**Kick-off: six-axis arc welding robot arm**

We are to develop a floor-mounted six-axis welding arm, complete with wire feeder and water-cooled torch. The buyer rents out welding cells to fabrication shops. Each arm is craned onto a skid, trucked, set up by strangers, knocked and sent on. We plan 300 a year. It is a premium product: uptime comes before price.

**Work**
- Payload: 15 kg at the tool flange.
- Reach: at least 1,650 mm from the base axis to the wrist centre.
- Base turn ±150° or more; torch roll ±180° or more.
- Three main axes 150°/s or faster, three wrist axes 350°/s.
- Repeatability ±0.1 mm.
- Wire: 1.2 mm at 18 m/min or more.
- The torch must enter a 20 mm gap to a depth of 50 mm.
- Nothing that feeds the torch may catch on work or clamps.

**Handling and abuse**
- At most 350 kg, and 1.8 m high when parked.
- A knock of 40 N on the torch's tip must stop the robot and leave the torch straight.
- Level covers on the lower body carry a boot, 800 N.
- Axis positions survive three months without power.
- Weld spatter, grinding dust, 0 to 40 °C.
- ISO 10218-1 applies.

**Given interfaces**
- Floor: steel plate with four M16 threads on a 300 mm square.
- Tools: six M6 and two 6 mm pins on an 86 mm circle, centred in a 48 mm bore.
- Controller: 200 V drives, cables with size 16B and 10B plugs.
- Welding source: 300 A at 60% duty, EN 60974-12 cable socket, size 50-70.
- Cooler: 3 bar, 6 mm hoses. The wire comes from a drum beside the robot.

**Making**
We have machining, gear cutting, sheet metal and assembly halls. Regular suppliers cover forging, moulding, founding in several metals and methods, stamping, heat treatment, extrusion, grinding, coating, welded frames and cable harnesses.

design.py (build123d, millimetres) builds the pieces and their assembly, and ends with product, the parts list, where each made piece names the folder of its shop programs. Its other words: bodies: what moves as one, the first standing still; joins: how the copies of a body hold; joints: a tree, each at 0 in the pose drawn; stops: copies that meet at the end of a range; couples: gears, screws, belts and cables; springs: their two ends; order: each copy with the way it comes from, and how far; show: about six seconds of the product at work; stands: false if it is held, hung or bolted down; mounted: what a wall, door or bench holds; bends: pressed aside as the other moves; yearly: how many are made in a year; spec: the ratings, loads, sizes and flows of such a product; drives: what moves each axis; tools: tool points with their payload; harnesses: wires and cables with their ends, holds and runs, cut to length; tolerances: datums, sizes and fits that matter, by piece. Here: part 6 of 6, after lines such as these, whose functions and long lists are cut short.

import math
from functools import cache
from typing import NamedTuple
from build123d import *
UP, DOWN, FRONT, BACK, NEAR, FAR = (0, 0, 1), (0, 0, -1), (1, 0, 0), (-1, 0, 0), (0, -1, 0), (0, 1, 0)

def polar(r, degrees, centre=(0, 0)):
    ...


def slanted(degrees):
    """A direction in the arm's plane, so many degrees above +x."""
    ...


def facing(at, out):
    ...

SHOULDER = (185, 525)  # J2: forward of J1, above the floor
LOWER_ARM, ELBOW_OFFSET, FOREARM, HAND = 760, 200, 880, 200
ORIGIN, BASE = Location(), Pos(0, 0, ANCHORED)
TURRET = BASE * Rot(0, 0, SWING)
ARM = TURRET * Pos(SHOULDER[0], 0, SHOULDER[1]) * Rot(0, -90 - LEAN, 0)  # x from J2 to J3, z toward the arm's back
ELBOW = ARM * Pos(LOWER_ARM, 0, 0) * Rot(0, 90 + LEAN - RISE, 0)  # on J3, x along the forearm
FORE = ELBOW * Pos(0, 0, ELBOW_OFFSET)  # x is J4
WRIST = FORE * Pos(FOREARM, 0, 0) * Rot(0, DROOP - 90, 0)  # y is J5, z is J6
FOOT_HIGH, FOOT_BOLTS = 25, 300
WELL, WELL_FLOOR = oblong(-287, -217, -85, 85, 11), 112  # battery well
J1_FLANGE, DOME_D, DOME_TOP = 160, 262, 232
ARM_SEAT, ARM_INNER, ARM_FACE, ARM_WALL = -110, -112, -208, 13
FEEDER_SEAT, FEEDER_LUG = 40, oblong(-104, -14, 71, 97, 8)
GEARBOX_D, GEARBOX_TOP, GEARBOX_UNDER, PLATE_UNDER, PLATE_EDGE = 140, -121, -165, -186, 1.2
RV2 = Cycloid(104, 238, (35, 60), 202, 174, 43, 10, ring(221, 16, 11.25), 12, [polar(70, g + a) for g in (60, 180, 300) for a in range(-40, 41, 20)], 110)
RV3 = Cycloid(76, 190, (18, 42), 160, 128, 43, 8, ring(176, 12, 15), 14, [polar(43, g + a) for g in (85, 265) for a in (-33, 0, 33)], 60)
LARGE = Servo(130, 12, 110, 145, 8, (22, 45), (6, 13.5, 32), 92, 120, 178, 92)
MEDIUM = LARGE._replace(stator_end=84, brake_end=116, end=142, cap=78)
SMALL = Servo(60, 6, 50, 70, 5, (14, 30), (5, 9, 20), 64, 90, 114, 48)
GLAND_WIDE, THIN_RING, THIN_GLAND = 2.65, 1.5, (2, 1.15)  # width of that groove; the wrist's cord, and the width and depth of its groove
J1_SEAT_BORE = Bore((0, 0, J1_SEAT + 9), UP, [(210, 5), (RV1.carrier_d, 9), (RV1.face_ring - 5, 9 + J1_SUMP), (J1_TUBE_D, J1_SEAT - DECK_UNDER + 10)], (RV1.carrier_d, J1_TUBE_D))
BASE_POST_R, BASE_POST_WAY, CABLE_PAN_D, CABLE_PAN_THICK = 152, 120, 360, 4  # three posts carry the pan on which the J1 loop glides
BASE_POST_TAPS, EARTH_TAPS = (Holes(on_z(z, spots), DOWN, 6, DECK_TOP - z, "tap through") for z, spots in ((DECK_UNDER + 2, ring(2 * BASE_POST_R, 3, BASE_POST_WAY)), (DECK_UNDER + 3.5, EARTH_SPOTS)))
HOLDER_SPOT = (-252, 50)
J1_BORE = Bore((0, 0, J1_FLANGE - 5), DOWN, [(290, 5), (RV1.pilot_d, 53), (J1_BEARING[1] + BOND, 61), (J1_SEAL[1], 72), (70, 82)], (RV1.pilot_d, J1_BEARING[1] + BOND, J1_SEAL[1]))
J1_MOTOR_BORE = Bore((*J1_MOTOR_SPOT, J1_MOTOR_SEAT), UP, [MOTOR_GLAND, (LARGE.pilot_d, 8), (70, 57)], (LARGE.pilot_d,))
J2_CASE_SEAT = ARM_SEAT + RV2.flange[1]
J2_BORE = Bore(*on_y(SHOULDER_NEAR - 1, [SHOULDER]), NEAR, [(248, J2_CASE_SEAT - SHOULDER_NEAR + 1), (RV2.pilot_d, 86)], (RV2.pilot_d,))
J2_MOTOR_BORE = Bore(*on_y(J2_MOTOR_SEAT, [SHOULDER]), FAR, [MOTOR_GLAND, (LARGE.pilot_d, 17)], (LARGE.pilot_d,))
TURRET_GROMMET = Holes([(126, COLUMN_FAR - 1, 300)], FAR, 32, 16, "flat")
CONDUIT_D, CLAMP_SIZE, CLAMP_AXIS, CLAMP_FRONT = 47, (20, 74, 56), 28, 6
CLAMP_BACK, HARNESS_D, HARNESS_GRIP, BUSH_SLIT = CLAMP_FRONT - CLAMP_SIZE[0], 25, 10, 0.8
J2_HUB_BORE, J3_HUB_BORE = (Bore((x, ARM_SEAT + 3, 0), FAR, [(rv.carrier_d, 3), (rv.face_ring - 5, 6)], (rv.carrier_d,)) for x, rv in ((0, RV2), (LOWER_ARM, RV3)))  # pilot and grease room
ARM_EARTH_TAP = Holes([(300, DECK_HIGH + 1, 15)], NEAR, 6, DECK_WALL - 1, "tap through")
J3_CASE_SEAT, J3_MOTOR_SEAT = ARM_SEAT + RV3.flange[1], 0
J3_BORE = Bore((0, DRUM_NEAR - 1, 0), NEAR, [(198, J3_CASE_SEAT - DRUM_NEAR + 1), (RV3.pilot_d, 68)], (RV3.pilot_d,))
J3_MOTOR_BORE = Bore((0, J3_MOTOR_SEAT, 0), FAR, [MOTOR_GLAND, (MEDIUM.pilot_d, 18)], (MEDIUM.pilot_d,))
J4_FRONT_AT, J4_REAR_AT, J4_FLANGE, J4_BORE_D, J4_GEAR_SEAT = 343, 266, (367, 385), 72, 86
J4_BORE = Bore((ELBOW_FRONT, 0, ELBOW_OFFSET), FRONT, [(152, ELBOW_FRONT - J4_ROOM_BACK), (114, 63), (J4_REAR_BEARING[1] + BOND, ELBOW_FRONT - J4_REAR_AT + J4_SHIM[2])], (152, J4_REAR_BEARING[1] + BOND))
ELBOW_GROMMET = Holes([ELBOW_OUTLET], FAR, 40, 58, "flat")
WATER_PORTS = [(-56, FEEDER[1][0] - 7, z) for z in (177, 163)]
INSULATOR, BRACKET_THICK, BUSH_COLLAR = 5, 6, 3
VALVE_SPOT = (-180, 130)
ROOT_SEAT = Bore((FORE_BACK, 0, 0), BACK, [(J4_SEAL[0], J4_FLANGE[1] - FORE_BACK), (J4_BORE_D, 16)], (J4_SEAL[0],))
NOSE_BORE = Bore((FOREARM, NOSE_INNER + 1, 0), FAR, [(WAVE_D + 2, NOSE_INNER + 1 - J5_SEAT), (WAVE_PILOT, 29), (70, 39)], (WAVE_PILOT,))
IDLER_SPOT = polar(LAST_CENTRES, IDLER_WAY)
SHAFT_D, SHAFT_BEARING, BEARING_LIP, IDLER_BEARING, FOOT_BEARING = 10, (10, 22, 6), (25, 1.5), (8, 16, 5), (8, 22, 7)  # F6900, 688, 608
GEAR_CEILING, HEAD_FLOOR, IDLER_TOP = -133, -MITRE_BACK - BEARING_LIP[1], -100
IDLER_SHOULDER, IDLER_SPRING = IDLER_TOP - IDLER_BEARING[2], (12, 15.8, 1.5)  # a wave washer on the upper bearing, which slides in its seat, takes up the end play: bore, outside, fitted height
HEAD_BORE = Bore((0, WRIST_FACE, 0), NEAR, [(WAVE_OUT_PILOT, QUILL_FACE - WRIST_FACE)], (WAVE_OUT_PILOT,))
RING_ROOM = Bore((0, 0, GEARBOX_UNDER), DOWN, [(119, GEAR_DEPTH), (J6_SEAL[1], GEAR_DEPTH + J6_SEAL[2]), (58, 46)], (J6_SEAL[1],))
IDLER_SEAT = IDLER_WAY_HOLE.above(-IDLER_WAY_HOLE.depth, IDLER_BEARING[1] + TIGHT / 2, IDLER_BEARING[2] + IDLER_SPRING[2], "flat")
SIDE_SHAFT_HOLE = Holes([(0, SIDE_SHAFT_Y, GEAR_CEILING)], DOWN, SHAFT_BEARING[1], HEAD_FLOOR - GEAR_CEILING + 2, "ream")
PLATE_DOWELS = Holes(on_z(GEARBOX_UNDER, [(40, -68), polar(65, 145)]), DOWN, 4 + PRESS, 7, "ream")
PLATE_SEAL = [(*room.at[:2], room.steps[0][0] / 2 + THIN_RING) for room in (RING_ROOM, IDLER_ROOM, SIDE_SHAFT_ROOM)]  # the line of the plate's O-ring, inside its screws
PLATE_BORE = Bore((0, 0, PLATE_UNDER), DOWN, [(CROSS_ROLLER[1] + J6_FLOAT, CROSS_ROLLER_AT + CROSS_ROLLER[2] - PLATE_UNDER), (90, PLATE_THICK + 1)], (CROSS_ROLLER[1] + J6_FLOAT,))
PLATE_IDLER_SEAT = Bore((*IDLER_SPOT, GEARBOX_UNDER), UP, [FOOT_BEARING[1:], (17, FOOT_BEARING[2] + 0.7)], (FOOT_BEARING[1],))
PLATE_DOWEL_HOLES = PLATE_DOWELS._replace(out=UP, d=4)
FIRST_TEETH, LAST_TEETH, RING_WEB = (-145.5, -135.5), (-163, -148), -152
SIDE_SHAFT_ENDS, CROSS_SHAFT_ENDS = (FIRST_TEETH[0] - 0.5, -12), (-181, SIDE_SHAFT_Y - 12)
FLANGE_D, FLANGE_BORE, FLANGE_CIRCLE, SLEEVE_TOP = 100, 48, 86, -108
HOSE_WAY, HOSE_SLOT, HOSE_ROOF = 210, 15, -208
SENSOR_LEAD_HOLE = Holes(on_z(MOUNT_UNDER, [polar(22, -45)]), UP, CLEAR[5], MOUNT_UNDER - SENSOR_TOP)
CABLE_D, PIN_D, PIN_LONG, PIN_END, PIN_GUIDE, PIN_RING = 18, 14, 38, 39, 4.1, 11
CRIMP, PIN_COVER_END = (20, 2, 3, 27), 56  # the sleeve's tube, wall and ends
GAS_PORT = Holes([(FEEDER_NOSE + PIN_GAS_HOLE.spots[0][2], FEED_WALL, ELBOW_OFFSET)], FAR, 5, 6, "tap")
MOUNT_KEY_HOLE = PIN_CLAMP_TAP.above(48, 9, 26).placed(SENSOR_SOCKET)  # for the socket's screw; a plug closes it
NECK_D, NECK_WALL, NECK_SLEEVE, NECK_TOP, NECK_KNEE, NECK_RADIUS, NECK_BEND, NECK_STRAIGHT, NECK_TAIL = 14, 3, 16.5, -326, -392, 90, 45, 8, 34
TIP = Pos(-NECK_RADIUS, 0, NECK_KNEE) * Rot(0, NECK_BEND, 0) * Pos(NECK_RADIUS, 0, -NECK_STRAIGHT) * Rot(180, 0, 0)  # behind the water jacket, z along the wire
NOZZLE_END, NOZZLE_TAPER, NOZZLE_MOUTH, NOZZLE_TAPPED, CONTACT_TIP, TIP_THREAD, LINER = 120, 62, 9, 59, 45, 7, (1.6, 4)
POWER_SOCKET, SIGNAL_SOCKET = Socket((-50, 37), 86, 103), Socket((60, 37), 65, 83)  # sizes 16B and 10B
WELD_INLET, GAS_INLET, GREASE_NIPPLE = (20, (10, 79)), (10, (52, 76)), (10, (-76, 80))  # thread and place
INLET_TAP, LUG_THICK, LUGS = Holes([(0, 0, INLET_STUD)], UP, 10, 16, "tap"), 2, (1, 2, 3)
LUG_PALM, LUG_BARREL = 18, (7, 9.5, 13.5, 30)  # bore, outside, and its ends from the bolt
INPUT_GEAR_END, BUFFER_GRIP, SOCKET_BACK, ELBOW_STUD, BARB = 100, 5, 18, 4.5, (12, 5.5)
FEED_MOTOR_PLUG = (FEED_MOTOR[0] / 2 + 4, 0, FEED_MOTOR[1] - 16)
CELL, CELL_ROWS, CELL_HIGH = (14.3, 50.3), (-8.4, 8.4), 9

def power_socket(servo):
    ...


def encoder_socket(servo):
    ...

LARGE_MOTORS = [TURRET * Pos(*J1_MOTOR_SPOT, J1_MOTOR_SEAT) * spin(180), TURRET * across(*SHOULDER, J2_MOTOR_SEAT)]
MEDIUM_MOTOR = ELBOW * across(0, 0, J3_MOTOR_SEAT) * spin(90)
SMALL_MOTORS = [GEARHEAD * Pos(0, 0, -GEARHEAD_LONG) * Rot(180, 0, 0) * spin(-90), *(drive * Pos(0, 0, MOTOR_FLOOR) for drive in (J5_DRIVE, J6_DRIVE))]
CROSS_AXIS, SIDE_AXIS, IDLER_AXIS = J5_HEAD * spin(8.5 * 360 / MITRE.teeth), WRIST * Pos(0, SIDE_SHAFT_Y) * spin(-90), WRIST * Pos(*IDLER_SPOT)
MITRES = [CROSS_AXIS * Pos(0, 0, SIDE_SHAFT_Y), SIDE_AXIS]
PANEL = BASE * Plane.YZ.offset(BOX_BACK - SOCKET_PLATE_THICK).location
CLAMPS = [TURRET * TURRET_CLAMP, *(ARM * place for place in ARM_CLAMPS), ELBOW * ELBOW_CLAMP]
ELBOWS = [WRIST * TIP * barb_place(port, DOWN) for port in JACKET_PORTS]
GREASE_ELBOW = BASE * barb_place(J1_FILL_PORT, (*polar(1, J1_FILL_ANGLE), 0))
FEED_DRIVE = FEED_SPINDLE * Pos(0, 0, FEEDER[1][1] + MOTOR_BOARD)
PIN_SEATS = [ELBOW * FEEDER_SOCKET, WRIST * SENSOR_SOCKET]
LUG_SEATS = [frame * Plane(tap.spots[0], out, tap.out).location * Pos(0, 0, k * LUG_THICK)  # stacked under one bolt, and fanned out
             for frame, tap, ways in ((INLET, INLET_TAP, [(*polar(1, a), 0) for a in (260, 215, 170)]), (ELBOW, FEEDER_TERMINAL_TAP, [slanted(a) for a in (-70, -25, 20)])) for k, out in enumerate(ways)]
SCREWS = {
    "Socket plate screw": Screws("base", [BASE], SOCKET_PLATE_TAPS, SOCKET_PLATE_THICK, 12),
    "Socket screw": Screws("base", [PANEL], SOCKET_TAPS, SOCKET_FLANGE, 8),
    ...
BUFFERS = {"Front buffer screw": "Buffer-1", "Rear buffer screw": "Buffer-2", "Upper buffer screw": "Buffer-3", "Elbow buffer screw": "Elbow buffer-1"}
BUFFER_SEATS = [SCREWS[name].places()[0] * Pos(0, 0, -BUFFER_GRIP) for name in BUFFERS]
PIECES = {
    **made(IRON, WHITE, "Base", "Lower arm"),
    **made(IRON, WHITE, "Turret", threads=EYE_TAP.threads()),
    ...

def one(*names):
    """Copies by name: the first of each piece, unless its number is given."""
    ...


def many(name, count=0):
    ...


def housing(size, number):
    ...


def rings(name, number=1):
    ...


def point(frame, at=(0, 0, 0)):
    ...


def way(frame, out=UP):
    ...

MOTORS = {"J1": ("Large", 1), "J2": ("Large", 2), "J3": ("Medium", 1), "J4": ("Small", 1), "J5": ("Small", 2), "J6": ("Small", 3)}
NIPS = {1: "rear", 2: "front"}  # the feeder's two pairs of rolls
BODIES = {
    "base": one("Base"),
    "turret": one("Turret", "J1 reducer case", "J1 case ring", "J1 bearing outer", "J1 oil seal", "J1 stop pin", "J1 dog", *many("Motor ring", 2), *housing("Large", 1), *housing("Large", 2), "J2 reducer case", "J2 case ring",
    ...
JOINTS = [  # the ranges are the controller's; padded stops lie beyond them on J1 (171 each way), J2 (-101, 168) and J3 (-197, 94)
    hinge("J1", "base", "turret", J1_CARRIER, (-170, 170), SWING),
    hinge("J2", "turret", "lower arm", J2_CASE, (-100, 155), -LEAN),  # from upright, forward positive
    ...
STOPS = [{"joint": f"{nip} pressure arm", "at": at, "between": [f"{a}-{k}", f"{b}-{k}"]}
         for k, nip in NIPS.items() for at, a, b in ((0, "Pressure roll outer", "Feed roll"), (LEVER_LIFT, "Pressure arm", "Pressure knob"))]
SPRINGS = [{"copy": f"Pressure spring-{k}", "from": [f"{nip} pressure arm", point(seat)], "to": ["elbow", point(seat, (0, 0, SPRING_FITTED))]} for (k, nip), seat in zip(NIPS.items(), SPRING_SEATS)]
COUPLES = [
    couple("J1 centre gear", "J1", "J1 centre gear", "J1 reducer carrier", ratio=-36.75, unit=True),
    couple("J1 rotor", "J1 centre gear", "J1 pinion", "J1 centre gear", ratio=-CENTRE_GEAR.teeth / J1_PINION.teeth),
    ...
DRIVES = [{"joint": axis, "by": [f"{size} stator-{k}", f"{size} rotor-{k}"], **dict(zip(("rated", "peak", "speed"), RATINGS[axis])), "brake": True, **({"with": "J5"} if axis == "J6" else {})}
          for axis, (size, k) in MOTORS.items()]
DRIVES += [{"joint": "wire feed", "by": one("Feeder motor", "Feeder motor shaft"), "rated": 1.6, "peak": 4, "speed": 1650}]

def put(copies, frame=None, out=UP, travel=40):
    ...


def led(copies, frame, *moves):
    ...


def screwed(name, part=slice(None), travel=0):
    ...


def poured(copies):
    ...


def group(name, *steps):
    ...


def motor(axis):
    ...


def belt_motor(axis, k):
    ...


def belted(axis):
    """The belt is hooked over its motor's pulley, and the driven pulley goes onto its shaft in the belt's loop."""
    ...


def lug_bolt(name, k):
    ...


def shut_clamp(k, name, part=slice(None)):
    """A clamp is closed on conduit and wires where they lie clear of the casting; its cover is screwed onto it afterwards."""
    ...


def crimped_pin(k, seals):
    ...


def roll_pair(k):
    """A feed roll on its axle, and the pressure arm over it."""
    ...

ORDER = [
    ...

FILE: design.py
    group("wrist",
          put("Wrist housing"), led(rings("Side bearing"), WRIST, (0, 0, 12), (0, -60, 0)), led("Mitre gear-2", WRIST, (0, 0, 6), (0, -60, 0)),
          group("side shaft", put("Side shaft"), put("Side pinion", WRIST, DOWN), put(rings("Side bearing", 2), WRIST, UP, 140)),
          put("@side shaft", WRIST, DOWN, 170), put("Mitre pin-2", MITRES[1], FRONT, 60),
          group("quill", put("Quill"), put(rings("Shaft bearing"), WRIST, NEAR), put(rings("Shaft bearing", 2), WRIST, FAR), put("Cross shaft", WRIST, FAR, 110),
                put("Mitre gear", WRIST, FAR), put("Mitre pin", MITRES[0], FRONT, 60)),
          put("Quill ring", WRIST, NEAR), put("@quill", WRIST, NEAR), screwed("Quill screw", travel=90), put("J6 oil seal", WRIST, DOWN, 60), put("Idler spring", WRIST, DOWN, 80),
          group("J6 output",
                put("Wrist plate"), put(rings("Idler foot bearing"), WRIST), put(rings("J6 bearing"), WRIST, DOWN), screwed("J6 bearing screw"), put("Tool flange", WRIST, DOWN, 110), put("Ring gear", WRIST, UP, 90),
                screwed("Ring gear screw"), group("idler", put("Idler shaft"), put("Idler wheel", WRIST, UP, 60), put(rings("Idler bearing"), WRIST)),
                put("@idler", WRIST, UP, 80), put(many("Plate dowel", 2), WRIST), put("Wrist plate ring", WRIST, UP, 80)),
          put("@J6 output", WRIST, DOWN, 80), screwed("Wrist plate screw"), put("Wrist cap ring", WRIST, NEAR), put("Wrist cap", WRIST, NEAR), screwed("Wrist cap screw"), put("Wrist plug", WRIST, NEAR),
          screwed("J6 jack screw"), put(["Vent plug-11", "Vent plug-12"], WRIST, FAR),
          put("Cable guard", WRIST), screwed("Cable guard screw"), put("Cable boot", WRIST)),
    put("@wrist", FORE, FAR, 100), screwed("Wrist screw"),
    belt_motor("J5", 1), put("@J5 motor", FORE, NEAR, 160), belt_motor("J6", 2), put("@J6 motor", FORE, NEAR, 160),
    put(many("Motor plate washer", 6), FORE, NEAR), screwed("Motor plate screw"),
    *belted("J5"), screwed("J5 pulley screw"), led("J6 key", CROSS_AXIS, (4, 0, 0), (0, 0, -40)), *belted("J6"), screwed("J6 pulley screw", travel=35),
    group("guide", put("Guide tube"), put("Guide bush", FORE, BACK)), put("@guide", FORE, FRONT, 430),  # through the wrist harness's coil, which is tied from the empty motor bay
    group("J4 motor",
          put("J4 bracket"), put("Pinion oil seal", FORE, BACK), put("Vent plug-10", FORE, DOWN), put("J4 pinion", FORE, UP, 60),
          put(["Gearhead case", "Gearhead output", "Gearhead input"], FORE, BACK, 50), screwed("J4 pinion screw"), put(motor("J4"), FORE, BACK), screwed("J4 motor screw", travel=180),
          put("J4 mesh shim", FORE)),
    put(many("Bracket dowel", 2), FORE, DOWN, 100), put("@J4 motor", FORE, DOWN, 110), screwed("J4 bracket screw"),
    group("feeder",
          put("Feeder frame"), put("Wire guide", ELBOW, FRONT, 160), put("Motor insulator", ELBOW, FAR), put(["Feeder motor", "Feeder motor shaft"], ELBOW, FAR),
          put(many("Screw sleeve", 4), ELBOW, NEAR, 70), screwed("Feeder motor screw"), put("Feeder pinion", ELBOW, NEAR, 50), screwed("Feeder pinion screw", travel=80),
          *(step for k in NIPS for step in roll_pair(k)), put("Centre guide", ELBOW, NEAR), screwed("Centre guide screw"),
          group("power block", put("Power block"), put("Wire guide-2", ELBOW, BACK), put("Gas nipple", ELBOW, FAR), put("Feeder shield", ELBOW, FRONT), screwed("Shield screw")),
          put("@power block", ELBOW, FRONT), screwed("Power block screw", travel=150), screwed("Pressure stud"), put(many("Pressure spring", 2), ELBOW), put(many("Pressure knob", 2), ELBOW),
          put("Gear guard", ELBOW, NEAR), screwed("Gear guard screw"), put("Water coupling", ELBOW, NEAR), screwed("Coupling screw"),
          put("Feeder sole", ELBOW, DOWN), screwed("Feeder sole screw"), put("Feeder insulator", ELBOW, FAR, 150), put("Feeder bracket", ELBOW, FAR, 150),
          put(many("Feeder bush", 3), ELBOW, FAR), put(many("Feeder washer", 3), ELBOW, FAR), screwed("Feeder screw"), put("Gas valve", ELBOW, FAR, 150), screwed("Valve screw")),
    put("@feeder", ELBOW, UP, 220), put(many("Feeder bracket washer", 2), ELBOW, FAR), screwed("Feeder bracket screw"),
    put("Well grommet", BASE, UP, 55), put(many("Board spacer", 4), BASE), put("Battery board", BASE), screwed("Board screw", travel=45),
    put("Battery holder", BASE), screwed("Battery holder screw", travel=45), put(many("Cell", 2), BASE),
    group("socket plate", put("Socket plate"), put(["Panel socket", "Power insert"], BASE, BACK), put(["Signal socket", "Signal insert"], BASE, BACK), screwed("Socket screw"),
          put(["Welding inlet", "Inlet bush"], BASE, BACK, 60), put("Gas inlet", BASE, BACK, 60), put("Inlet washer", BASE, FRONT), put(["Welding inlet nut", "Gas inlet nut"], BASE, FRONT),
          put("Grease nipple", BASE, BACK, 60), put("Grease nipple nut", BASE, FRONT), *lug_bolt("Inlet lug screw", 1)),
    put("@socket plate", BASE, BACK), screwed("Socket plate screw"), put("Battery lid", BASE, UP, 15), screwed("Battery lid screw", travel=15),
    put("Cable pan", BASE, DOWN), screwed("Cable pan screw"), *lug_bolt("Feeder lug screw", 2), put("Rating plate", BASE, NEAR),
    group("turret cover", shut_clamp(1, "Turret pinch screw"), put("@clamp 1"), put("Turret cover", TURRET, NEAR), screwed("Turret clamp screw")),
    put("@turret cover", TURRET, NEAR, 100), screwed("Turret cover screw"), screwed("Turret cover bolt"), put("Turret lid", TURRET), screwed("Turret lid screw"),
    group("harness cover", shut_clamp(2, "Arm pinch screw", slice(2)), shut_clamp(3, "Arm pinch screw", slice(2, 4)),
          put("Harness cover"), put("@clamp 2", ARM, FAR), put("@clamp 3", ARM, FAR), screwed("Arm clamp screw")),
    put("@harness cover", ARM, NEAR, 80), screwed("Harness cover screw"),
    group("elbow cover", shut_clamp(4, "Elbow pinch screw"), put("@clamp 4"), put("Elbow cover", ELBOW, NEAR), screwed("Elbow clamp screw")),
    put("@elbow cover", ELBOW, NEAR, 80), screwed("Elbow cover screw"),
    put("Root cap", FORE, FRONT), screwed("Root cap screw"), screwed("Guide tube screw"),
    put("J4 motor cover", ELBOW, slanted(-70)), screwed("J4 cover screw"), screwed("J4 cover front screw"), put("Forearm cover", FORE, NEAR), screwed("Forearm cover screw"),
    *(step for (screw, copy), seat in zip(BUFFERS.items(), BUFFER_SEATS) for step in (put(copy, seat), screwed(screw))),
    put("Eye post", TURRET), put("Eye bolt", TURRET), put(many("Insulating dowel", 2), WRIST, DOWN),
    group("sensor", put(["Shock sensor", "Sensor socket", "Sensor conductor"]), put("Torch insulator", WRIST), screwed("Sensor screw"), poured(many("Potting", 4)), put("Torch mount", WRIST),
          screwed("Insulator screw"), poured(many("Potting", 8)[4:]),
          crimped_pin(2, ["Pin ring-3"]), put("@power pin 2", WRIST, UP, 60), screwed("Sensor clamp screw"), put("Mount plug", WRIST, MOUNT_KEY_HOLE.out)),
    put("@sensor", WRIST, DOWN, 70), screwed("Torch mount screw"),  # the cable is threaded ahead of it, back to the feeder
    crimped_pin(1, many("Pin ring", 2)), put("@power pin 1", FORE, FRONT, 560), screwed("Feeder clamp screw"),
    group("torch",
          put("Torch neck"), put("Torch body", WRIST), put("Nozzle holder", WRIST * TIP), put("Torch pin", WRIST, BACK), {**put("Neck sleeve"), "along": "Torch neck-1"},
          group("collar", put("Neck collar"), put("Collar ring", WRIST, DOWN)), {**put("@collar"), "along": "Neck sleeve-1"}, put("Contact tip", WRIST * TIP), put("Nozzle insulator", WRIST * TIP, UP, 120),
          group("jacket", put("Jacket sleeve"), put("Water jacket", WRIST * TIP, DOWN), put("Hose elbow", ELBOWS[0]), put("Hose elbow-2", ELBOWS[1]), screwed("Jacket screw")),
          put("@jacket", WRIST * TIP, UP, 120), put("Nozzle", WRIST * TIP, UP, 90), put("Torch ring", WRIST), {**put("Neck liner"), "in_place": "threaded"}),
    put("@torch", WRIST, DOWN, 110), screwed("Torch clamp screw"), put("Hood", WRIST, DOWN, 95),
]


# ================================================================ wiring
# All rails come from the controller cabinet through the two sockets on the base. Its emergency stop and gate circuits
# open the amplifiers' contactors and the brake rail, so that the springs apply all six brakes.
#   200 V three-phase, one amplifier an axis: J1, J2 11 A (33 peak), J3 5.5 A (17), J4 to J6 2.6 A (8); power socket to each motor's power plug
#   24 V brake rail, 0.9 A for J1 to J3, 0.3 A for J4 to J6; power socket to the same plugs
#   5 V encoder rail and serial pair, 0.1 A an axis; signal socket to each encoder by a screened cable
#   3.6 V backup from the two cells, through the battery board, to the encoders' battery pins in the signal socket
#   24 V feeder motor, 2.5 A, and gas valve, 0.2 A, from the power socket; feeder encoder and shock sensor loop (a stop input) from the signal socket
#   welding current, 300 A at 60% duty, and shielding gas: their inlets on the base, to the feeder, then by the torch cable; the work is the return
#   earth: the power socket to base, lower arm and each motor's frame
#   screens: each cable's drain wire from its encoder's case to the signal socket's screen bar, and that to a screw of its own in the base
#   welding wire and cooling water come from a drum and a cooler beside the robot, straight to the feeder
def end(copy, by, frame, at, out, **more):
    turned_ways = {key: way(frame, more[key]) for key in ("row", "exit") if key in more}
    return {"on": one(copy)[0], "by": by, "at": point(frame, at), "out": way(frame, out), **more, **turned_ways}


def hold(frame, at, along, **by):
    return {**{how: one(copy)[0] for how, copy in by.items()}, "at": point(frame, at), "along": way(frame, tuple(Vector(along).normalized()))}


def via(frame, *points):
    return [point(frame, at) for at in points]


def run(cover, *stops):
    return {"via": list(stops), "cover": cover}


def lug_ends(name, copy, before):
    """The welding leads end in their lugs, which are crimped on once the leads are threaded."""
    _, d, _, mouth = LUG_BARREL
    return {f"{name} {k}": end(copy, "ring M10", LUG_SEATS[before + k - 1], (mouth, 0, d / 2), FRONT, row=UP, drawn=f"Cable lug-{before + k}", fitted_in_place=True, amps=120, mm2=25) for k in LUGS}


def motor_ends(axis, servo, frame, power_exit=None, encoder_exit=None):
    stator, _, encoder = housing(*MOTORS[axis])
    plugs = ((encoder, "Micro-Fit 2x3"), (encoder, "DF11 2x4")) if servo is SMALL else ((stator, "M17 6"), (encoder, "M12 8"))
    return {f"{axis} {use}": end(*plug, frame, socket(servo), BACK, row=UP if leaves == FAR else FAR, keyed=f"coded for {axis}",
                                 **({"after": encoder} if axis in WRIST_AXES else {"fitted_in_place": True}), **({"exit": leaves} if leaves else {}))
            for use, plug, socket, leaves in zip(("power", "encoder"), plugs, (power_socket, encoder_socket), (power_exit, encoder_exit))}


def motor_wires(axis, start, before, to, to_before=0):
    """A motor's six wires between two ends, after so many pins of each."""
    size, amps, brake = MOTOR_WIRES[axis]
    leads = [*((f"{axis}{phase}", size, colour, amps) for phase, colour in PHASES.items()), ("PE", size, "green-yellow"), (f"{axis}BRAKE+", 0.25, "yellow", brake), (f"{axis}BRAKE-", 0.25, "blue", brake)]
    return [[net, f"{start}.{before + pin}", f"{to}.{to_before + pin}", f"{mm2} mm2 PTFE flex {colour}", *load] for pin, (net, mm2, colour, *load) in enumerate(leads, 1)]


def screened(nets, start, pins, to, to_before=0):
    """Twisted pairs and the screen's drain wire."""
    count = len(nets) + 2
    cores = zip(("+5V", "GND", *nets, "SCREEN"), pins, (*("red", "black", "blue", "white", "orange", "grey")[:count], "green"))
    return {"kind": f"{count}x0.14 screened robot cable, twisted pairs, with drain wire", "d": {4: 3.9, 6: 4.6}[count], "from": start, "to": to,
            "cores": [[net, str(pin), str(to_before + k), colour, 0.1] for k, (net, pin, colour) in enumerate(cores, 1)]}


def switch_cable(start, to, before=0):
    return {"kind": "2x0.14 robot cable", "d": 3, "from": start, "to": to, "cores": [[f"SHOCK{k}", str(before + k), str(k), colour, 0.02] for k, colour in enumerate(("brown", "blue"), 1)]}


def encoder_nets(axis):
    return f"{axis}DATA+", f"{axis}DATA-", f"BAT{axis[1]}", "GND"


def goal(axis, use, poles):
    """Where the arm's harness ends for a motor, and the pins before its own there."""
    return (f"wrist {use}", poles * WRIST_AXES.index(axis)) if axis in WRIST_AXES else (f"{axis} {use}", 0)


def wrist_plugs(degrees, mates=None):
    """The wrist's harness parts from the arm's behind the elbow cover, where the plugs lie against the box's front wall."""
    return {f"wrist {use}": end("Elbow housing", plug, ELBOW, spot, (0, *polar(1, degrees)), row=(0, *polar(1, PLUG_WAY - 90)), **({"mates": f"{mates}.wrist {use}"} if mates else {"fitted_in_place": True}))
            for use, plug, spot in (("power", "Micro-Fit 2x6", (327, -152, 182)), ("encoder", "DF11 2x7", (328, -135, 168)))}


WRIST_AXES, PLUG_WAY = ("J5", "J6"), 55
MOTOR_WIRES = {"J1": (2.5, 11, 0.9), "J2": (2.5, 11, 0.9), "J3": (1.5, 5.5, 0.9), "J4": (0.5, 2.6, 0.3), "J5": (0.5, 2.6, 0.3), "J6": (0.5, 2.6, 0.3)}  # mm2, phase and brake amps
WELD_AMPS, STRANDS, CONDUIT = 230, (1, 2, 3, 4), f"sleeve {CONDUIT_D - 1}"
PHASES = {"U": "red", "V": "white", "W": "black"}
BUNDLE_R, COIL = 29, [(124 + 9 * k, *polar(r, 180 - 45 * k)) for k, r in enumerate((53, 54, 55, 56, 56, 55, 53, 50, 46, 41, 36))]  # the wrist's wires round the guide tube
J1_COIL = [(*polar(r, 90 - 45 * k), z) for k, (r, z) in enumerate(((132, 36), (128, 28), (120, 25), (110, 25), (98, 25), (84, 25), (68, 27), (48, 34), (24, 46)))]  # loose wires in a braid, a turn round J1 under the deck
SHOCK_PLUG = (-25, FEEDER_SEAT + BRACKET_THICK + 3, 108)  # the shock sensor's loop goes on into the torch cable
ARM_HARNESS = {
    "name": "Arm",
    "after": "Cell-1",
    "ends": {
        **{name: end(copy, f"heavy-duty {poles}", PANEL, (*socket.spot, SOCKET_BACK), UP, row=FRONT, amps=amps, drawn=f"{name.title()} insert-1", keyed="coding pins", fitted_in_place=True)
           for name, copy, socket, poles, amps in (("power", "Panel socket", POWER_SOCKET, 42, 16), ("signal", "Signal socket", SIGNAL_SOCKET, 50, 10))},  # the last are earth and screen terminals
        **lug_ends("welding inlet", "Welding inlet", 0),
        "gas inlet": end("Gas inlet", "fitting", PANEL, (*GAS_INLET[1], SOCKET_BACK), UP),
        "earth": end("Earth screw", "ring M6", BASE, EARTH_TAPS.spots[0], FAR, row=DOWN),
        "screen earth": end("Earth screw-2", "ring M6", BASE, EARTH_TAPS.spots[1], FAR, row=DOWN),
        "arm earth": end("Arm earth screw", "ring M6", ARM, ARM_EARTH_TAP.spots[0], FRONT, row=NEAR),
        "backup": {"board": "Battery board-1", "ref": "J2", "fitted_in_place": True},
        **motor_ends("J1", LARGE, LARGE_MOTORS[0], FAR, FAR),
        **motor_ends("J2", LARGE, LARGE_MOTORS[1], FAR, DOWN),
        **motor_ends("J3", MEDIUM, MEDIUM_MOTOR),
        **motor_ends("J4", SMALL, SMALL_MOTORS[0]),
        **wrist_plugs(PLUG_WAY + 180),
        "feeder": end("Feeder motor", "M17 8", FEED_DRIVE, FEED_MOTOR_PLUG, FRONT, row=UP, keyed="coded for the feeder", fitted_in_place=True),
        "shock": end("Feeder bracket", "Micro-Fit 2", ELBOW, SHOCK_PLUG, FRONT, row=UP, keyed="a socket housing", fitted_in_place=True),
        **lug_ends("feeder terminal", "Power block", len(LUGS)),
        "valve": end("Gas valve", "Micro-Fit 2", ELBOW, (VALVE_SPOT[0] + 14, 86, VALVE_SPOT[1]), FRONT, row=UP),
        "valve inlet": end("Gas valve", "fitting", ELBOW, (VALVE_SPOT[0] + 14, 66, VALVE_SPOT[1] + 6), FRONT),
    },

    "holds": {
        "sockets": hold(BASE, (-165, 25, 48), (1, 0.6, 0)),
        "base tie": hold(BASE, (*polar(BASE_POST_R - 19, BASE_POST_WAY), 42), (*polar(1, BASE_POST_WAY - 90), 0), tie="Long tie post"),
        "turret tie": hold(TURRET, (-52, -49, 298), (-0.6, -0.8, 0), tie="Long tie post-4"),
        **{f"{name} {grip}": hold(place, (x, 0, -CLAMP_AXIS), FRONT, by=f"{piece}-{k}", after=f"Conduit clamp-{k}") for k, (name, place) in enumerate(zip(("turret", "lower", "upper", "elbow"), CLAMPS), 1)
           for grip, piece, x in (("clamp", "Conduit clamp", CLAMP_FRONT - 4), ("bush", "Harness bush", CLAMP_BACK + 2))},
        "turret grommet": hold(TURRET, TURRET_GROMMET.seats(-3)[0].position, FAR, by="Turret grommet"),
        "neck": hold(ELBOW, (260, -86, 128), (-1, 0.8, 0)),
        "elbow grommet": hold(ELBOW, ELBOW_GROMMET.seats(-4)[0].position, FAR, by="Elbow grommet"),
        "elbow tie": hold(ELBOW, (125, 126, 135), (-1, -0.35, 0), tie="Long tie post-5"),
    },
    "runs": [
        ["power", 155, "sockets"], ["signal", 140, "sockets"], *([f"welding inlet {k}", length, "sockets"] for k, length in zip(LUGS, (150, 155, 170))), ["gas inlet", 140, "sockets"],
        ["sockets", 130, *via(BASE, (-130, 38, 60), (-108, 15, 82)), "earth"], ["sockets", 115, *via(BASE, (-138, 58, 64), (-118, 74, 78)), "screen earth"],
        run("ties", "backup", 220, *via(BASE, (-252, -16, 140), (-252, 0, 125), (-252, 0, 98), (-240, 22, 93), (-232, 45, 62)), "signal"),
        run("ties", "sockets", 137, "base tie"),
        run("braid", "base tie", 950, *via(BASE, *J1_COIL, (0, 4, 72), (0, 0, 100), (0, 0, 225), (-8, -10, 272)), "turret tie"),
        run("ties", "turret tie", 330, *via(TURRET, (-55, -95, 292), (-10, -122, 282), (70, -100, 272), (120, -50, 292)), "turret grommet"),
        run("sleeve", "turret grommet", 120, "J1 power"), ["turret grommet", 195, *via(TURRET, (112, 52, 335), (95, 62, 385)), "J1 encoder"],
        run("sleeve", "turret grommet", 260, *via(TURRET, (112, 45, 335), (80, 60, 440)), "J2 power"),
        ["turret grommet", 320, *via(TURRET, (120, 52, 340), (104, 80, 450), (98, 122, 512)), "J2 encoder"],
        *([f"{name} bush", CLAMP_SIZE[0] - 6, f"{name} clamp"] for name in ("turret", "lower", "upper", "elbow")),
        run("ties", "turret tie", 413, *via(TURRET, (-90, -92, 285), (-138, -130, 258), (-135, -182, 225), (-75, -196, 210), (-10, -199, 215)), "turret bush"),
        run(CONDUIT, "turret clamp", 498, *via(TURRET, (108, -212, 366), (150, -232, 424), (168, -243, 496), (153, -230, 556), (106, -198, 612)), "lower clamp"),
        run("ties", "lower bush", 332, "upper bush"), ["lower bush", 190, *via(ARM, (300, -192, 28), (345, -185, 30)), "arm earth"],
        run(CONDUIT, "upper clamp", 541, *via(ELBOW, (-50, -192, -85), (-30, -215, -15), (18, -220, 28), (90, -198, 55), (155, -174, 78)), "elbow clamp"),
        run("ties", "elbow bush", 158, *via(ELBOW, (285, -162, 132), (300, -128, 128)), "neck"),
        run("ties", "neck", 196, *via(ELBOW, (232, -50, 144), (228, 0, 148)), "elbow grommet"),
        run("sleeve", "neck", 175, *via(ELBOW, (200, -72, 110), (145, -66, 100)), "J4 power"), ["neck", 180, *via(ELBOW, (200, -74, 116), (150, -70, 110)), "J4 encoder"],
        run("braid", "elbow grommet", 150, *via(ELBOW, (210, 135, 148), (165, 146, 144)), "elbow tie"),
        run("sleeve", "elbow tie", 175, "J3 power"), ["elbow tie", 165, "J3 encoder"], run("sleeve", "elbow tie", 215, "feeder"), ["elbow tie", 175, "shock"],
        *(["elbow tie", length, f"feeder terminal {k}"] for k, length in zip(LUGS, (215, 195, 205))),
        run("sleeve", "elbow tie", 295, "valve"), ["elbow tie", 310, *via(ELBOW, (0, 88, 138)), "valve inlet"],
        *(["elbow bush", 105, f"wrist {use}"] for use in ("power", "encoder")),
    ],
    "wires": [
        *(wire for k, axis in enumerate(MOTORS) for wire in (
            *motor_wires(axis, "power", 6 * k, *goal(axis, "power", 6)),
            [f"BAT{k + 1}", f"backup.{2 * k + 1}", f"signal.{6 * k + 5}", "AWG26 red", 0.001],
            ["GND", f"backup.{2 * k + 2}", f"signal.{6 * k + 6}", "AWG26 black", 0.001])),
        ["FEED+", "power.37", "feeder.1", "0.5 mm2 PTFE flex brown", 2.5], ["FEED-", "power.38", "feeder.2", "0.5 mm2 PTFE flex blue", 2.5],
        ["GAS+", "power.39", "valve.1", "0.25 mm2 PTFE flex brown", 0.2], ["GAS-", "power.40", "valve.2", "0.25 mm2 PTFE flex blue", 0.2],
        ["PE", "power.41", "earth.1", "2.5 mm2 green-yellow"], ["PE", "power.42", "arm earth.1", "2.5 mm2 PTFE flex green-yellow"],
        ["SCREEN>PE", "signal.50", "screen earth.1", "1.5 mm2 green-yellow"],
        *(["WELD+", f"welding inlet {k}.1", f"feeder terminal {k}.1", "25 mm2 silicone black", round(WELD_AMPS / len(LUGS))] for k in LUGS),
    ],
    "cables": [
        *(screened(encoder_nets(axis), "signal", [*range(6 * k + 1, 6 * k + 7), 43 + k], *goal(axis, "encoder", 7)) for k, axis in enumerate(MOTORS)),
        screened(("FEED_A", "FEED_B"), "signal", [*range(37, 41), 49], "feeder", 2),
        switch_cable("signal", "shock", 40),
        {"kind": "PU hose 6x4", "d": 6, "from": "gas inlet", "to": "valve inlet"},
    ],
}

WRIST_HARNESS = {
    "name": "Wrist",
    "after": "J6 pulley screw-1",
    "ends": {**wrist_plugs(PLUG_WAY, "Arm"), **motor_ends("J5", SMALL, SMALL_MOTORS[1], UP, UP), **motor_ends("J6", SMALL, SMALL_MOTORS[2], UP, UP)},
    "holds": {
        "plugs": hold(ELBOW, (258, -97, 180), (-1, 0.45, -0.5)),
        "coil tie": hold(FORE, COIL[0], UP, tie="Short tie post"),
        "tube tie": hold(FORE, (250, BUNDLE_R, 0), FRONT, tie="Guide tube", after="@guide"),
        "root tie": hold(FORE, (448, BUNDLE_R + 3, 0), FRONT, tie="Long tie post-6"),
    },
    "runs": [
        ["wrist power", 100, "plugs"], ["wrist encoder", 95, "plugs"],
        run("ties", "plugs", 190, *via(ELBOW, (205, -72, 152), (148, -60, 150)), "coil tie"),
        run("braid", "coil tie", 465, *via(FORE, *COIL[1:]), "tube tie"),
        run("braid", "tube tie", 199, "root tie"),
        *(["root tie", length, *via(FORE, (476, 20, z), (484, -8, 1.6 * z)), name]
          for name, z, length in (("J5 power", -27, 117), ("J5 encoder", -21, 112), ("J6 power", 18, 112), ("J6 encoder", 21, 103))),
    ],
    "wires": [wire for axis in WRIST_AXES for wire in motor_wires(axis, *goal(axis, "power", 6), f"{axis} power")],
    "cables": [screened(encoder_nets(axis), "wrist encoder", range(7 * k + 1, 7 * k + 8), f"{axis} encoder") for k, axis in enumerate(WRIST_AXES)],
}


SENSOR_PLUG, SENSOR_PLUG_ROW = (*polar(13, -45), -160), (*polar(1, 45), 0)  # the sensor's lead parts from the torch cable beside the power pin's cover
HOSE_PATH = [(17, 0, -140), (18, 0, -190), (26, 0, -212), (37, 0, -224), (40, 3, -240), (38.5, 12, -270), (31, 26, -320), (21, 30, -352)]  # the water hoses lie on the hood: radius, twist, height
TORCH_CABLE = {
    "name": "Torch cable",
    "after": "@power pin 1",
    "ends": {
        **{name: end(copy, "mould", place, (0, 0, PIN_END), UP, row=FAR, drawn=f"Power pin-{k}", amps=350, mm2=10)
           for k, (name, copy, place) in enumerate(zip(("feeder pin", "torch pin"), ("Power block", "Sensor socket"), PIN_SEATS), 1)},
        "feeder switch": end("Feeder bracket", "Micro-Fit 2", ELBOW, SHOCK_PLUG, BACK, row=UP, mates="Arm.shock", fitted_in_place=True),
        "torch switch": end("Pin cover-2", "JST PH 2", WRIST, SENSOR_PLUG, UP, row=SENSOR_PLUG_ROW, mates="Sensor lead.plug", after="@power pin 2"),
        **{f"feeder water {k}": end("Water coupling", "fitting", ELBOW, port, FRONT) for k, port in enumerate(WATER_PORTS, 1)},
        **{f"torch water {k}": end(f"Hose elbow-{k}", "fitting", place, (BARB[0], 0, BARB[1]), FRONT, after="Hood-1") for k, place in enumerate(ELBOWS, 1)},
    },
    "holds": {
        **{name: hold(place, (0, 0, PIN_COVER_END - 5), UP, by=f"Pin cover-{k}") for k, (name, place) in enumerate(zip(("feeder cover", "torch cover"), PIN_SEATS), 1)},
        "rear": hold(FORE, (130, 0, 0), FRONT),
        "front": hold(WRIST, (0, 0, -96), DOWN),
        "neck tie": hold(WRIST, (*polar(13, HOSE_WAY + 30), NECK_KNEE), DOWN, tie="Neck sleeve", after="Hood"),
    },
    "runs": [
        ["feeder pin", 12, "feeder cover", 111, "rear"], ["front", 56, "torch cover", 12, "torch pin"],
        ["feeder switch", 255, *via(ELBOW, (-52, 52, 126), (-25, 44, 144), (15, 14, 150), (70, 13, 194)), "rear"], ["front", 64, "torch switch"],
        *(hose for k, beside, length in ((1, (-14, -3), 84), (2, (-8, -12), 90)) for hose in ([f"feeder water {k}", 198, *via(FORE, (70, *beside)), "rear"], ["neck tie", length, f"torch water {k}"])),
        ["front", 308, *via(WRIST, *((*polar(r, HOSE_WAY + twist), z) for r, twist, z in HOSE_PATH)), "neck tie"],
        run("sleeve", "rear", 855, *via(FORE, (510, 0, 0), (650, 0, 22), (780, 0, 45)), *via(WRIST, (-25, 0, 15)), "front"),
    ],
    "wires": [["WELD+", f"feeder pin.{k}", f"torch pin.{k}", "10 mm2 silicone black", WELD_AMPS / len(STRANDS)] for k in STRANDS],
    "cables": [
        {"kind": "PU hose 8x6, with the wire liner inside", "d": 8, "from": "feeder pin", "to": "torch pin"},
        switch_cable("feeder switch", "torch switch"),
        *({"kind": "blue PU hose 6x4", "d": 6, "from": f"feeder water {k}", "to": f"torch water {k}"} for k in (1, 2)),
    ],
}
HARNESSES = [
    ARM_HARNESS,
    WRIST_HARNESS,
    TORCH_CABLE,
    {"name": "Sensor lead", "after": "@power pin 2",
     "ends": {"sensor": end("Shock sensor", "lead", WRIST, SENSOR_LEAD_HOLE.from_behind().spots[0], UP), "plug": end("Pin cover-2", "JST PH 2", WRIST, SENSOR_PLUG, DOWN, row=SENSOR_PLUG_ROW, fitted_in_place=True)},
     "runs": [["sensor", 71, "plug"]],
     "cables": [switch_cable("sensor", "plug")]},
    {"name": "Battery", "after": "Cell-1",
     "ends": {"holder": end("Battery holder", "lead", BASE, (HOLDER_SPOT[0] + 10, HOLDER_SPOT[1] - 28, WELL_FLOOR + CELL_HIGH), NEAR, row=FRONT, pitch=3), "board": {"board": "Battery board-1", "ref": "J1"}},
     "runs": [["holder", 80, *via(BASE, (-232, -10, 134)), "board"]],
     "wires": [[net, f"holder.{pin}", f"board.{pin}", "AWG24 black" if net == "GND" else "AWG24 red", 0.01] for pin, net in enumerate(("CELL1", "GND", "CELL2", "GND"), 1)]},
    {"name": "Feeder gas", "after": "@feeder",
     "ends": {"valve": end("Gas valve", "fitting", ELBOW, (VALVE_SPOT[0] - 14, 72, VALVE_SPOT[1] + 6), BACK), "feeder": end("Gas nipple", "fitting", ELBOW, GAS_PORT.seats(BARB[0])[0].position, FAR)},
     "runs": [["valve", 290, *via(ELBOW, (-232, 72, 160), (-212, 74, 203), (-148, 78, 215), (-85, 76, 206)), "feeder"]],
     "cables": [{"kind": "PU hose 6x4", "d": 6, "from": "valve", "to": "feeder"}]},
    {"name": "J1 grease", "after": "Cell-1",
     "ends": {"nipple": end("Grease nipple", "fitting", PANEL, (*GREASE_NIPPLE[1], SOCKET_BACK), UP), "sump": end("Hose elbow-3", "fitting", GREASE_ELBOW, (BARB[0], 0, BARB[1]), FRONT)},
     "holds": {"hose tie": hold(BASE, (*polar(BASE_POST_R - 10, -BASE_POST_WAY), 80), (*polar(1, 90 - BASE_POST_WAY), 0), tie="Long tie post-2")},  # high above the J1 loop
     "runs": [["nipple", 280, *via(BASE, (-238, -72, 50), (-190, -54, 56), (-135, -85, 78)), "hose tie", 118, *via(BASE, (-30, -112, 80)), "sump"]],
     "cables": [{"kind": "nylon hose 6x4", "d": 6, "from": "nipple", "to": "sump"}]},
]


def seat_bands(*bores, position=0.12):
    """Fitting bores are H7, and true to the piece's datums."""
    return [{"at": point(facing(b.at, b.out).location, (0, 0, -top - 2)), "d": d, "size": "H7", "position": position}
            for b in bores for (d, _), (_, top) in zip(b.steps, [(0, 0), *b.steps]) if d in b.fits]


def hole_bands(size, *patterns):
    return [{"at": point(place), "d": holes.d, "size": size, "position": MESH_POSITION} for holes in patterns for place in holes.seats(-3)]


def face_bands(*spots):
    return [{"at": point(ORIGIN, spot), "place": 0.05} for spot in spots]


def on_wall(holes):
    return [tuple((seat * Pos(holes.d / 2, 0)).position) for seat in holes.seats(-3)]


def toleranced(datums, *bands):
    return {"general": "ISO 2768-mK", "datums": [point(ORIGIN, spot) for spot in datums], "features": [feature for band in bands for feature in band]}


MESH_POSITION = 0.03  # of the bores that set a fixed mesh; each is finished in one set-up with the dowels that it is measured from
PILOT_POSITION = 0.07  # of a motor's pilot, which is finished in one set-up with its reducer's seat


product = {
    "name": "Six-axis arc welding robot, 15 kg, hollow wrist",
    "yearly": 300,
    "pieces": PIECES,
    "bodies": {body: copies + [copy for name, screw in SCREWS.items() if screw.body == body for copy in many(name)] for body, copies in BODIES.items()},
    "joins": [[*one(a, b), how] for a, b, how in (
        ("Cable tube", "Base", "press"), ("J1 stop pin", "Turret", "press"), ("Side pinion", "Side shaft", "press"), ("Idler wheel", "Idler shaft", "press"),
        ("J1 oil seal", "Turret", "press"), ("J4 oil seal", "J4 cap", "press"), ("J6 oil seal", "Wrist housing", "press"),
        ("Pinion oil seal", "J4 bracket", "press"), ("Tube liner", "Cable tube", "snap"),
        *((f"Mitre pin-{k}", seat, "press") for k, spindle in enumerate(("Cross shaft", "Side shaft"), 1) for seat in (spindle, f"Mitre gear-{k}")),
        ("Torch pin", "Torch body", "press"), ("Neck collar", "Torch body", "glue"), ("Collar ring", "Neck collar", "glue"), *((plug, "Torch insulator", "glue") for plug in many("Potting", 8)),
        ("Well grommet", "Base", "press"), ("Turret grommet", "Turret", "press"), ("Elbow grommet", "Elbow housing", "press"), ("Guide grommet", "Elbow housing", "press"),
        ("J1 bearing inner", "J1 centre gear", "press"), ("J4 front bearing outer", "J4 cap", "press"),
        ("J4 rear bearing inner", "J4 tube", "press"), ("J4 gear", "J4 tube", "press"), ("J6 bearing inner", "Tool flange", "press"), ("Ring gear", "Tool flange", "press"),
        *((pin, seat, "press") for kind, seat in (("Bracket", "Elbow housing"), ("Plate", "Wrist plate"), ("Insulating", "Tool flange")) for pin in many(f"{kind} dowel", 2)),
        ("J1 bearing outer", "Turret", "glue"), ("J4 rear bearing outer", "Elbow housing", "glue"),  # slid in with removable retaining compound, so that no press acts through the balls
        ("Side bearing inner", "Side shaft", "press"),  # a transition fit, size on size
        ("Guide bush", "Guide tube", "press"), ("Cell", "Battery holder", "snap"), ("Cell-2", "Battery holder", "snap"),
        ("Cable boot", "Tool flange", "press"), ("Hood", "Shock sensor", "press"),  # rubber stretched over its seat
        ("Wire guide", "Feeder frame", "press"), ("Wire guide-2", "Power block", "press"),
        *(join for k in NIPS for join in ((f"Roll bush-{k}", f"Feed roll-{k}", "press"), (f"Pressure roll pin-{k}", f"Pressure arm-{k}", "press"))),
        ("Rating plate", "Base", "glue"), ("Mount plug", "Torch mount", "press"),
        *(join for k in (1, 2) for join in ((f"Crimp sleeve-{k}", f"Power pin-{k}", "crimp"), (f"Pin cover-{k}", f"Crimp sleeve-{k}", "press"))),
        ("Power pin-2", "Sensor socket", "clamp"), *((f"Harness bush-{k}", f"Conduit clamp-{k}", "clamp") for k in range(1, len(CLAMPS) + 1)),
        ("Torch neck", "Torch body", "solder"), ("Nozzle holder", "Torch neck", "solder"), ("Water jacket", "Jacket sleeve", "solder"),  # silver brazed by flame
    )],
    "joints": JOINTS,
    "couples": COUPLES,
    "stops": STOPS,
    "springs": SPRINGS,
    "bends": [one("Hood", "Neck collar"), one("Hood", "Sensor conductor"), one("Neck liner", "Sensor socket"), one("Neck liner", "Power pin-2")],
    "drives": DRIVES,
    "tools": [{"on": "Tool flange-1", "at": point(WRIST, (0, 0, -HAND)), "payload_kg": 15}],
    "harnesses": HARNESSES,
    "order": ORDER,
    "show": [
        {"move": {"J1": -40, "J2": 55, "J3": 20, "J4": 30, "J5": -70, "J6": -60}, "seconds": 1.5},
        {"move": {"J1": -10, "J2": 50, "J3": 27, "J4": 0, "J5": -75, "J6": 0, "wire feed": -660}, "seconds": 1, "steady": True},
        {"move": {"J1": 20, "J2": 55, "J3": 20, "J4": -30, "J5": -70, "J6": 60, "wire feed": -1320}, "seconds": 1, "steady": True},
        {"move": {"J1": 25, "J2": 45, "J3": 25, "J4": -80, "J5": -60, "J6": 170, "wire feed": -1980}, "seconds": 1},
        {"move": {"J1": 0, "J2": 0, "J3": 0, "J4": 0, "J5": 0, "J6": 0}, "seconds": 1.5},
    ],
    "stands": False,
    "mounted": ["Base-1", *many("Floor bolt", 4)],
    "spec": {
        "grams": 291000,
        "mates": [["Tool flange-1", f"PCD {FLANGE_CIRCLE}"], ["Base-1", f"holes {FOOT_BOLTS}"]],
        "flows": [{"of": "argon", "bar": 0.5, "in": point(PIN_SEATS[1], (0, 0, PIN_END - 2)), "out": point(WRIST * TIP, (3.3, 0, NOZZLE_END - 1)), "bore": 1.5},
                  {"of": "water", "bar": 3, **{mouth: point(place, (BARB[0] - 2, 0, BARB[1])) for mouth, place in zip(("in", "out"), ELBOWS)}, "bore": 1}],
    },
    "tolerances": {
        "Base": toleranced([(*polar(200, 45), 0)], seat_bands(J1_SEAT_BORE)),
        "Turret": toleranced([(0, 124, J1_FLANGE), (SHOULDER[0] + RV2.pilot_d / 2, J2_CASE_SEAT + 5, SHOULDER[1])],
                             seat_bands(J1_BORE, J1_MOTOR_BORE, J2_BORE), seat_bands(J2_MOTOR_BORE, position=PILOT_POSITION)),
        "Lower arm": toleranced([(0, ARM_SEAT, 0)], seat_bands(J2_HUB_BORE, J3_HUB_BORE)),
        "Elbow housing": toleranced([(90, J3_CASE_SEAT, 0), (RV3.pilot_d / 2, J3_CASE_SEAT + 5, 0)], seat_bands(J3_BORE, J4_BORE), seat_bands(J3_MOTOR_BORE, position=PILOT_POSITION)),
        "Forearm": toleranced([(J4_FLANGE[1], 49, 0)], seat_bands(ROOT_SEAT, NOSE_BORE)),
        "Wrist housing": toleranced([(65, 0, GEARBOX_UNDER), *on_wall(PLATE_DOWELS)], seat_bands(HEAD_BORE, RING_ROOM), hole_bands("H6", PLATE_DOWELS), hole_bands("H7", SIDE_SHAFT_HOLE, IDLER_SEAT),
                                    face_bands((*polar(7, 0, IDLER_SPOT), IDLER_TOP + IDLER_SPRING[2]))),
        "Wrist plate": toleranced([(65, 0, GEARBOX_UNDER), *on_wall(PLATE_DOWEL_HOLES)], seat_bands(PLATE_BORE), seat_bands(PLATE_IDLER_SEAT, position=MESH_POSITION), hole_bands("H6", PLATE_DOWEL_HOLES),
                                  face_bands((*polar(10, 0, IDLER_SPOT), GEARBOX_UNDER - FOOT_BEARING[2]), (PLATE_SEAL[0][2], 0, GEARBOX_UNDER - THIN_GLAND[1]))),
        "Side shaft": toleranced([(0, 0, SIDE_SHAFT_ENDS[1])], [{"at": point(ORIGIN, (0, 0, sum(FIRST_TEETH) / 2)), "d": SHAFT_D, "size": "h6"}]),
        "Idler shaft": toleranced([(4.5, 0, GEARBOX_UNDER)], face_bands((4.5, 0, IDLER_SHOULDER))),
    },
}
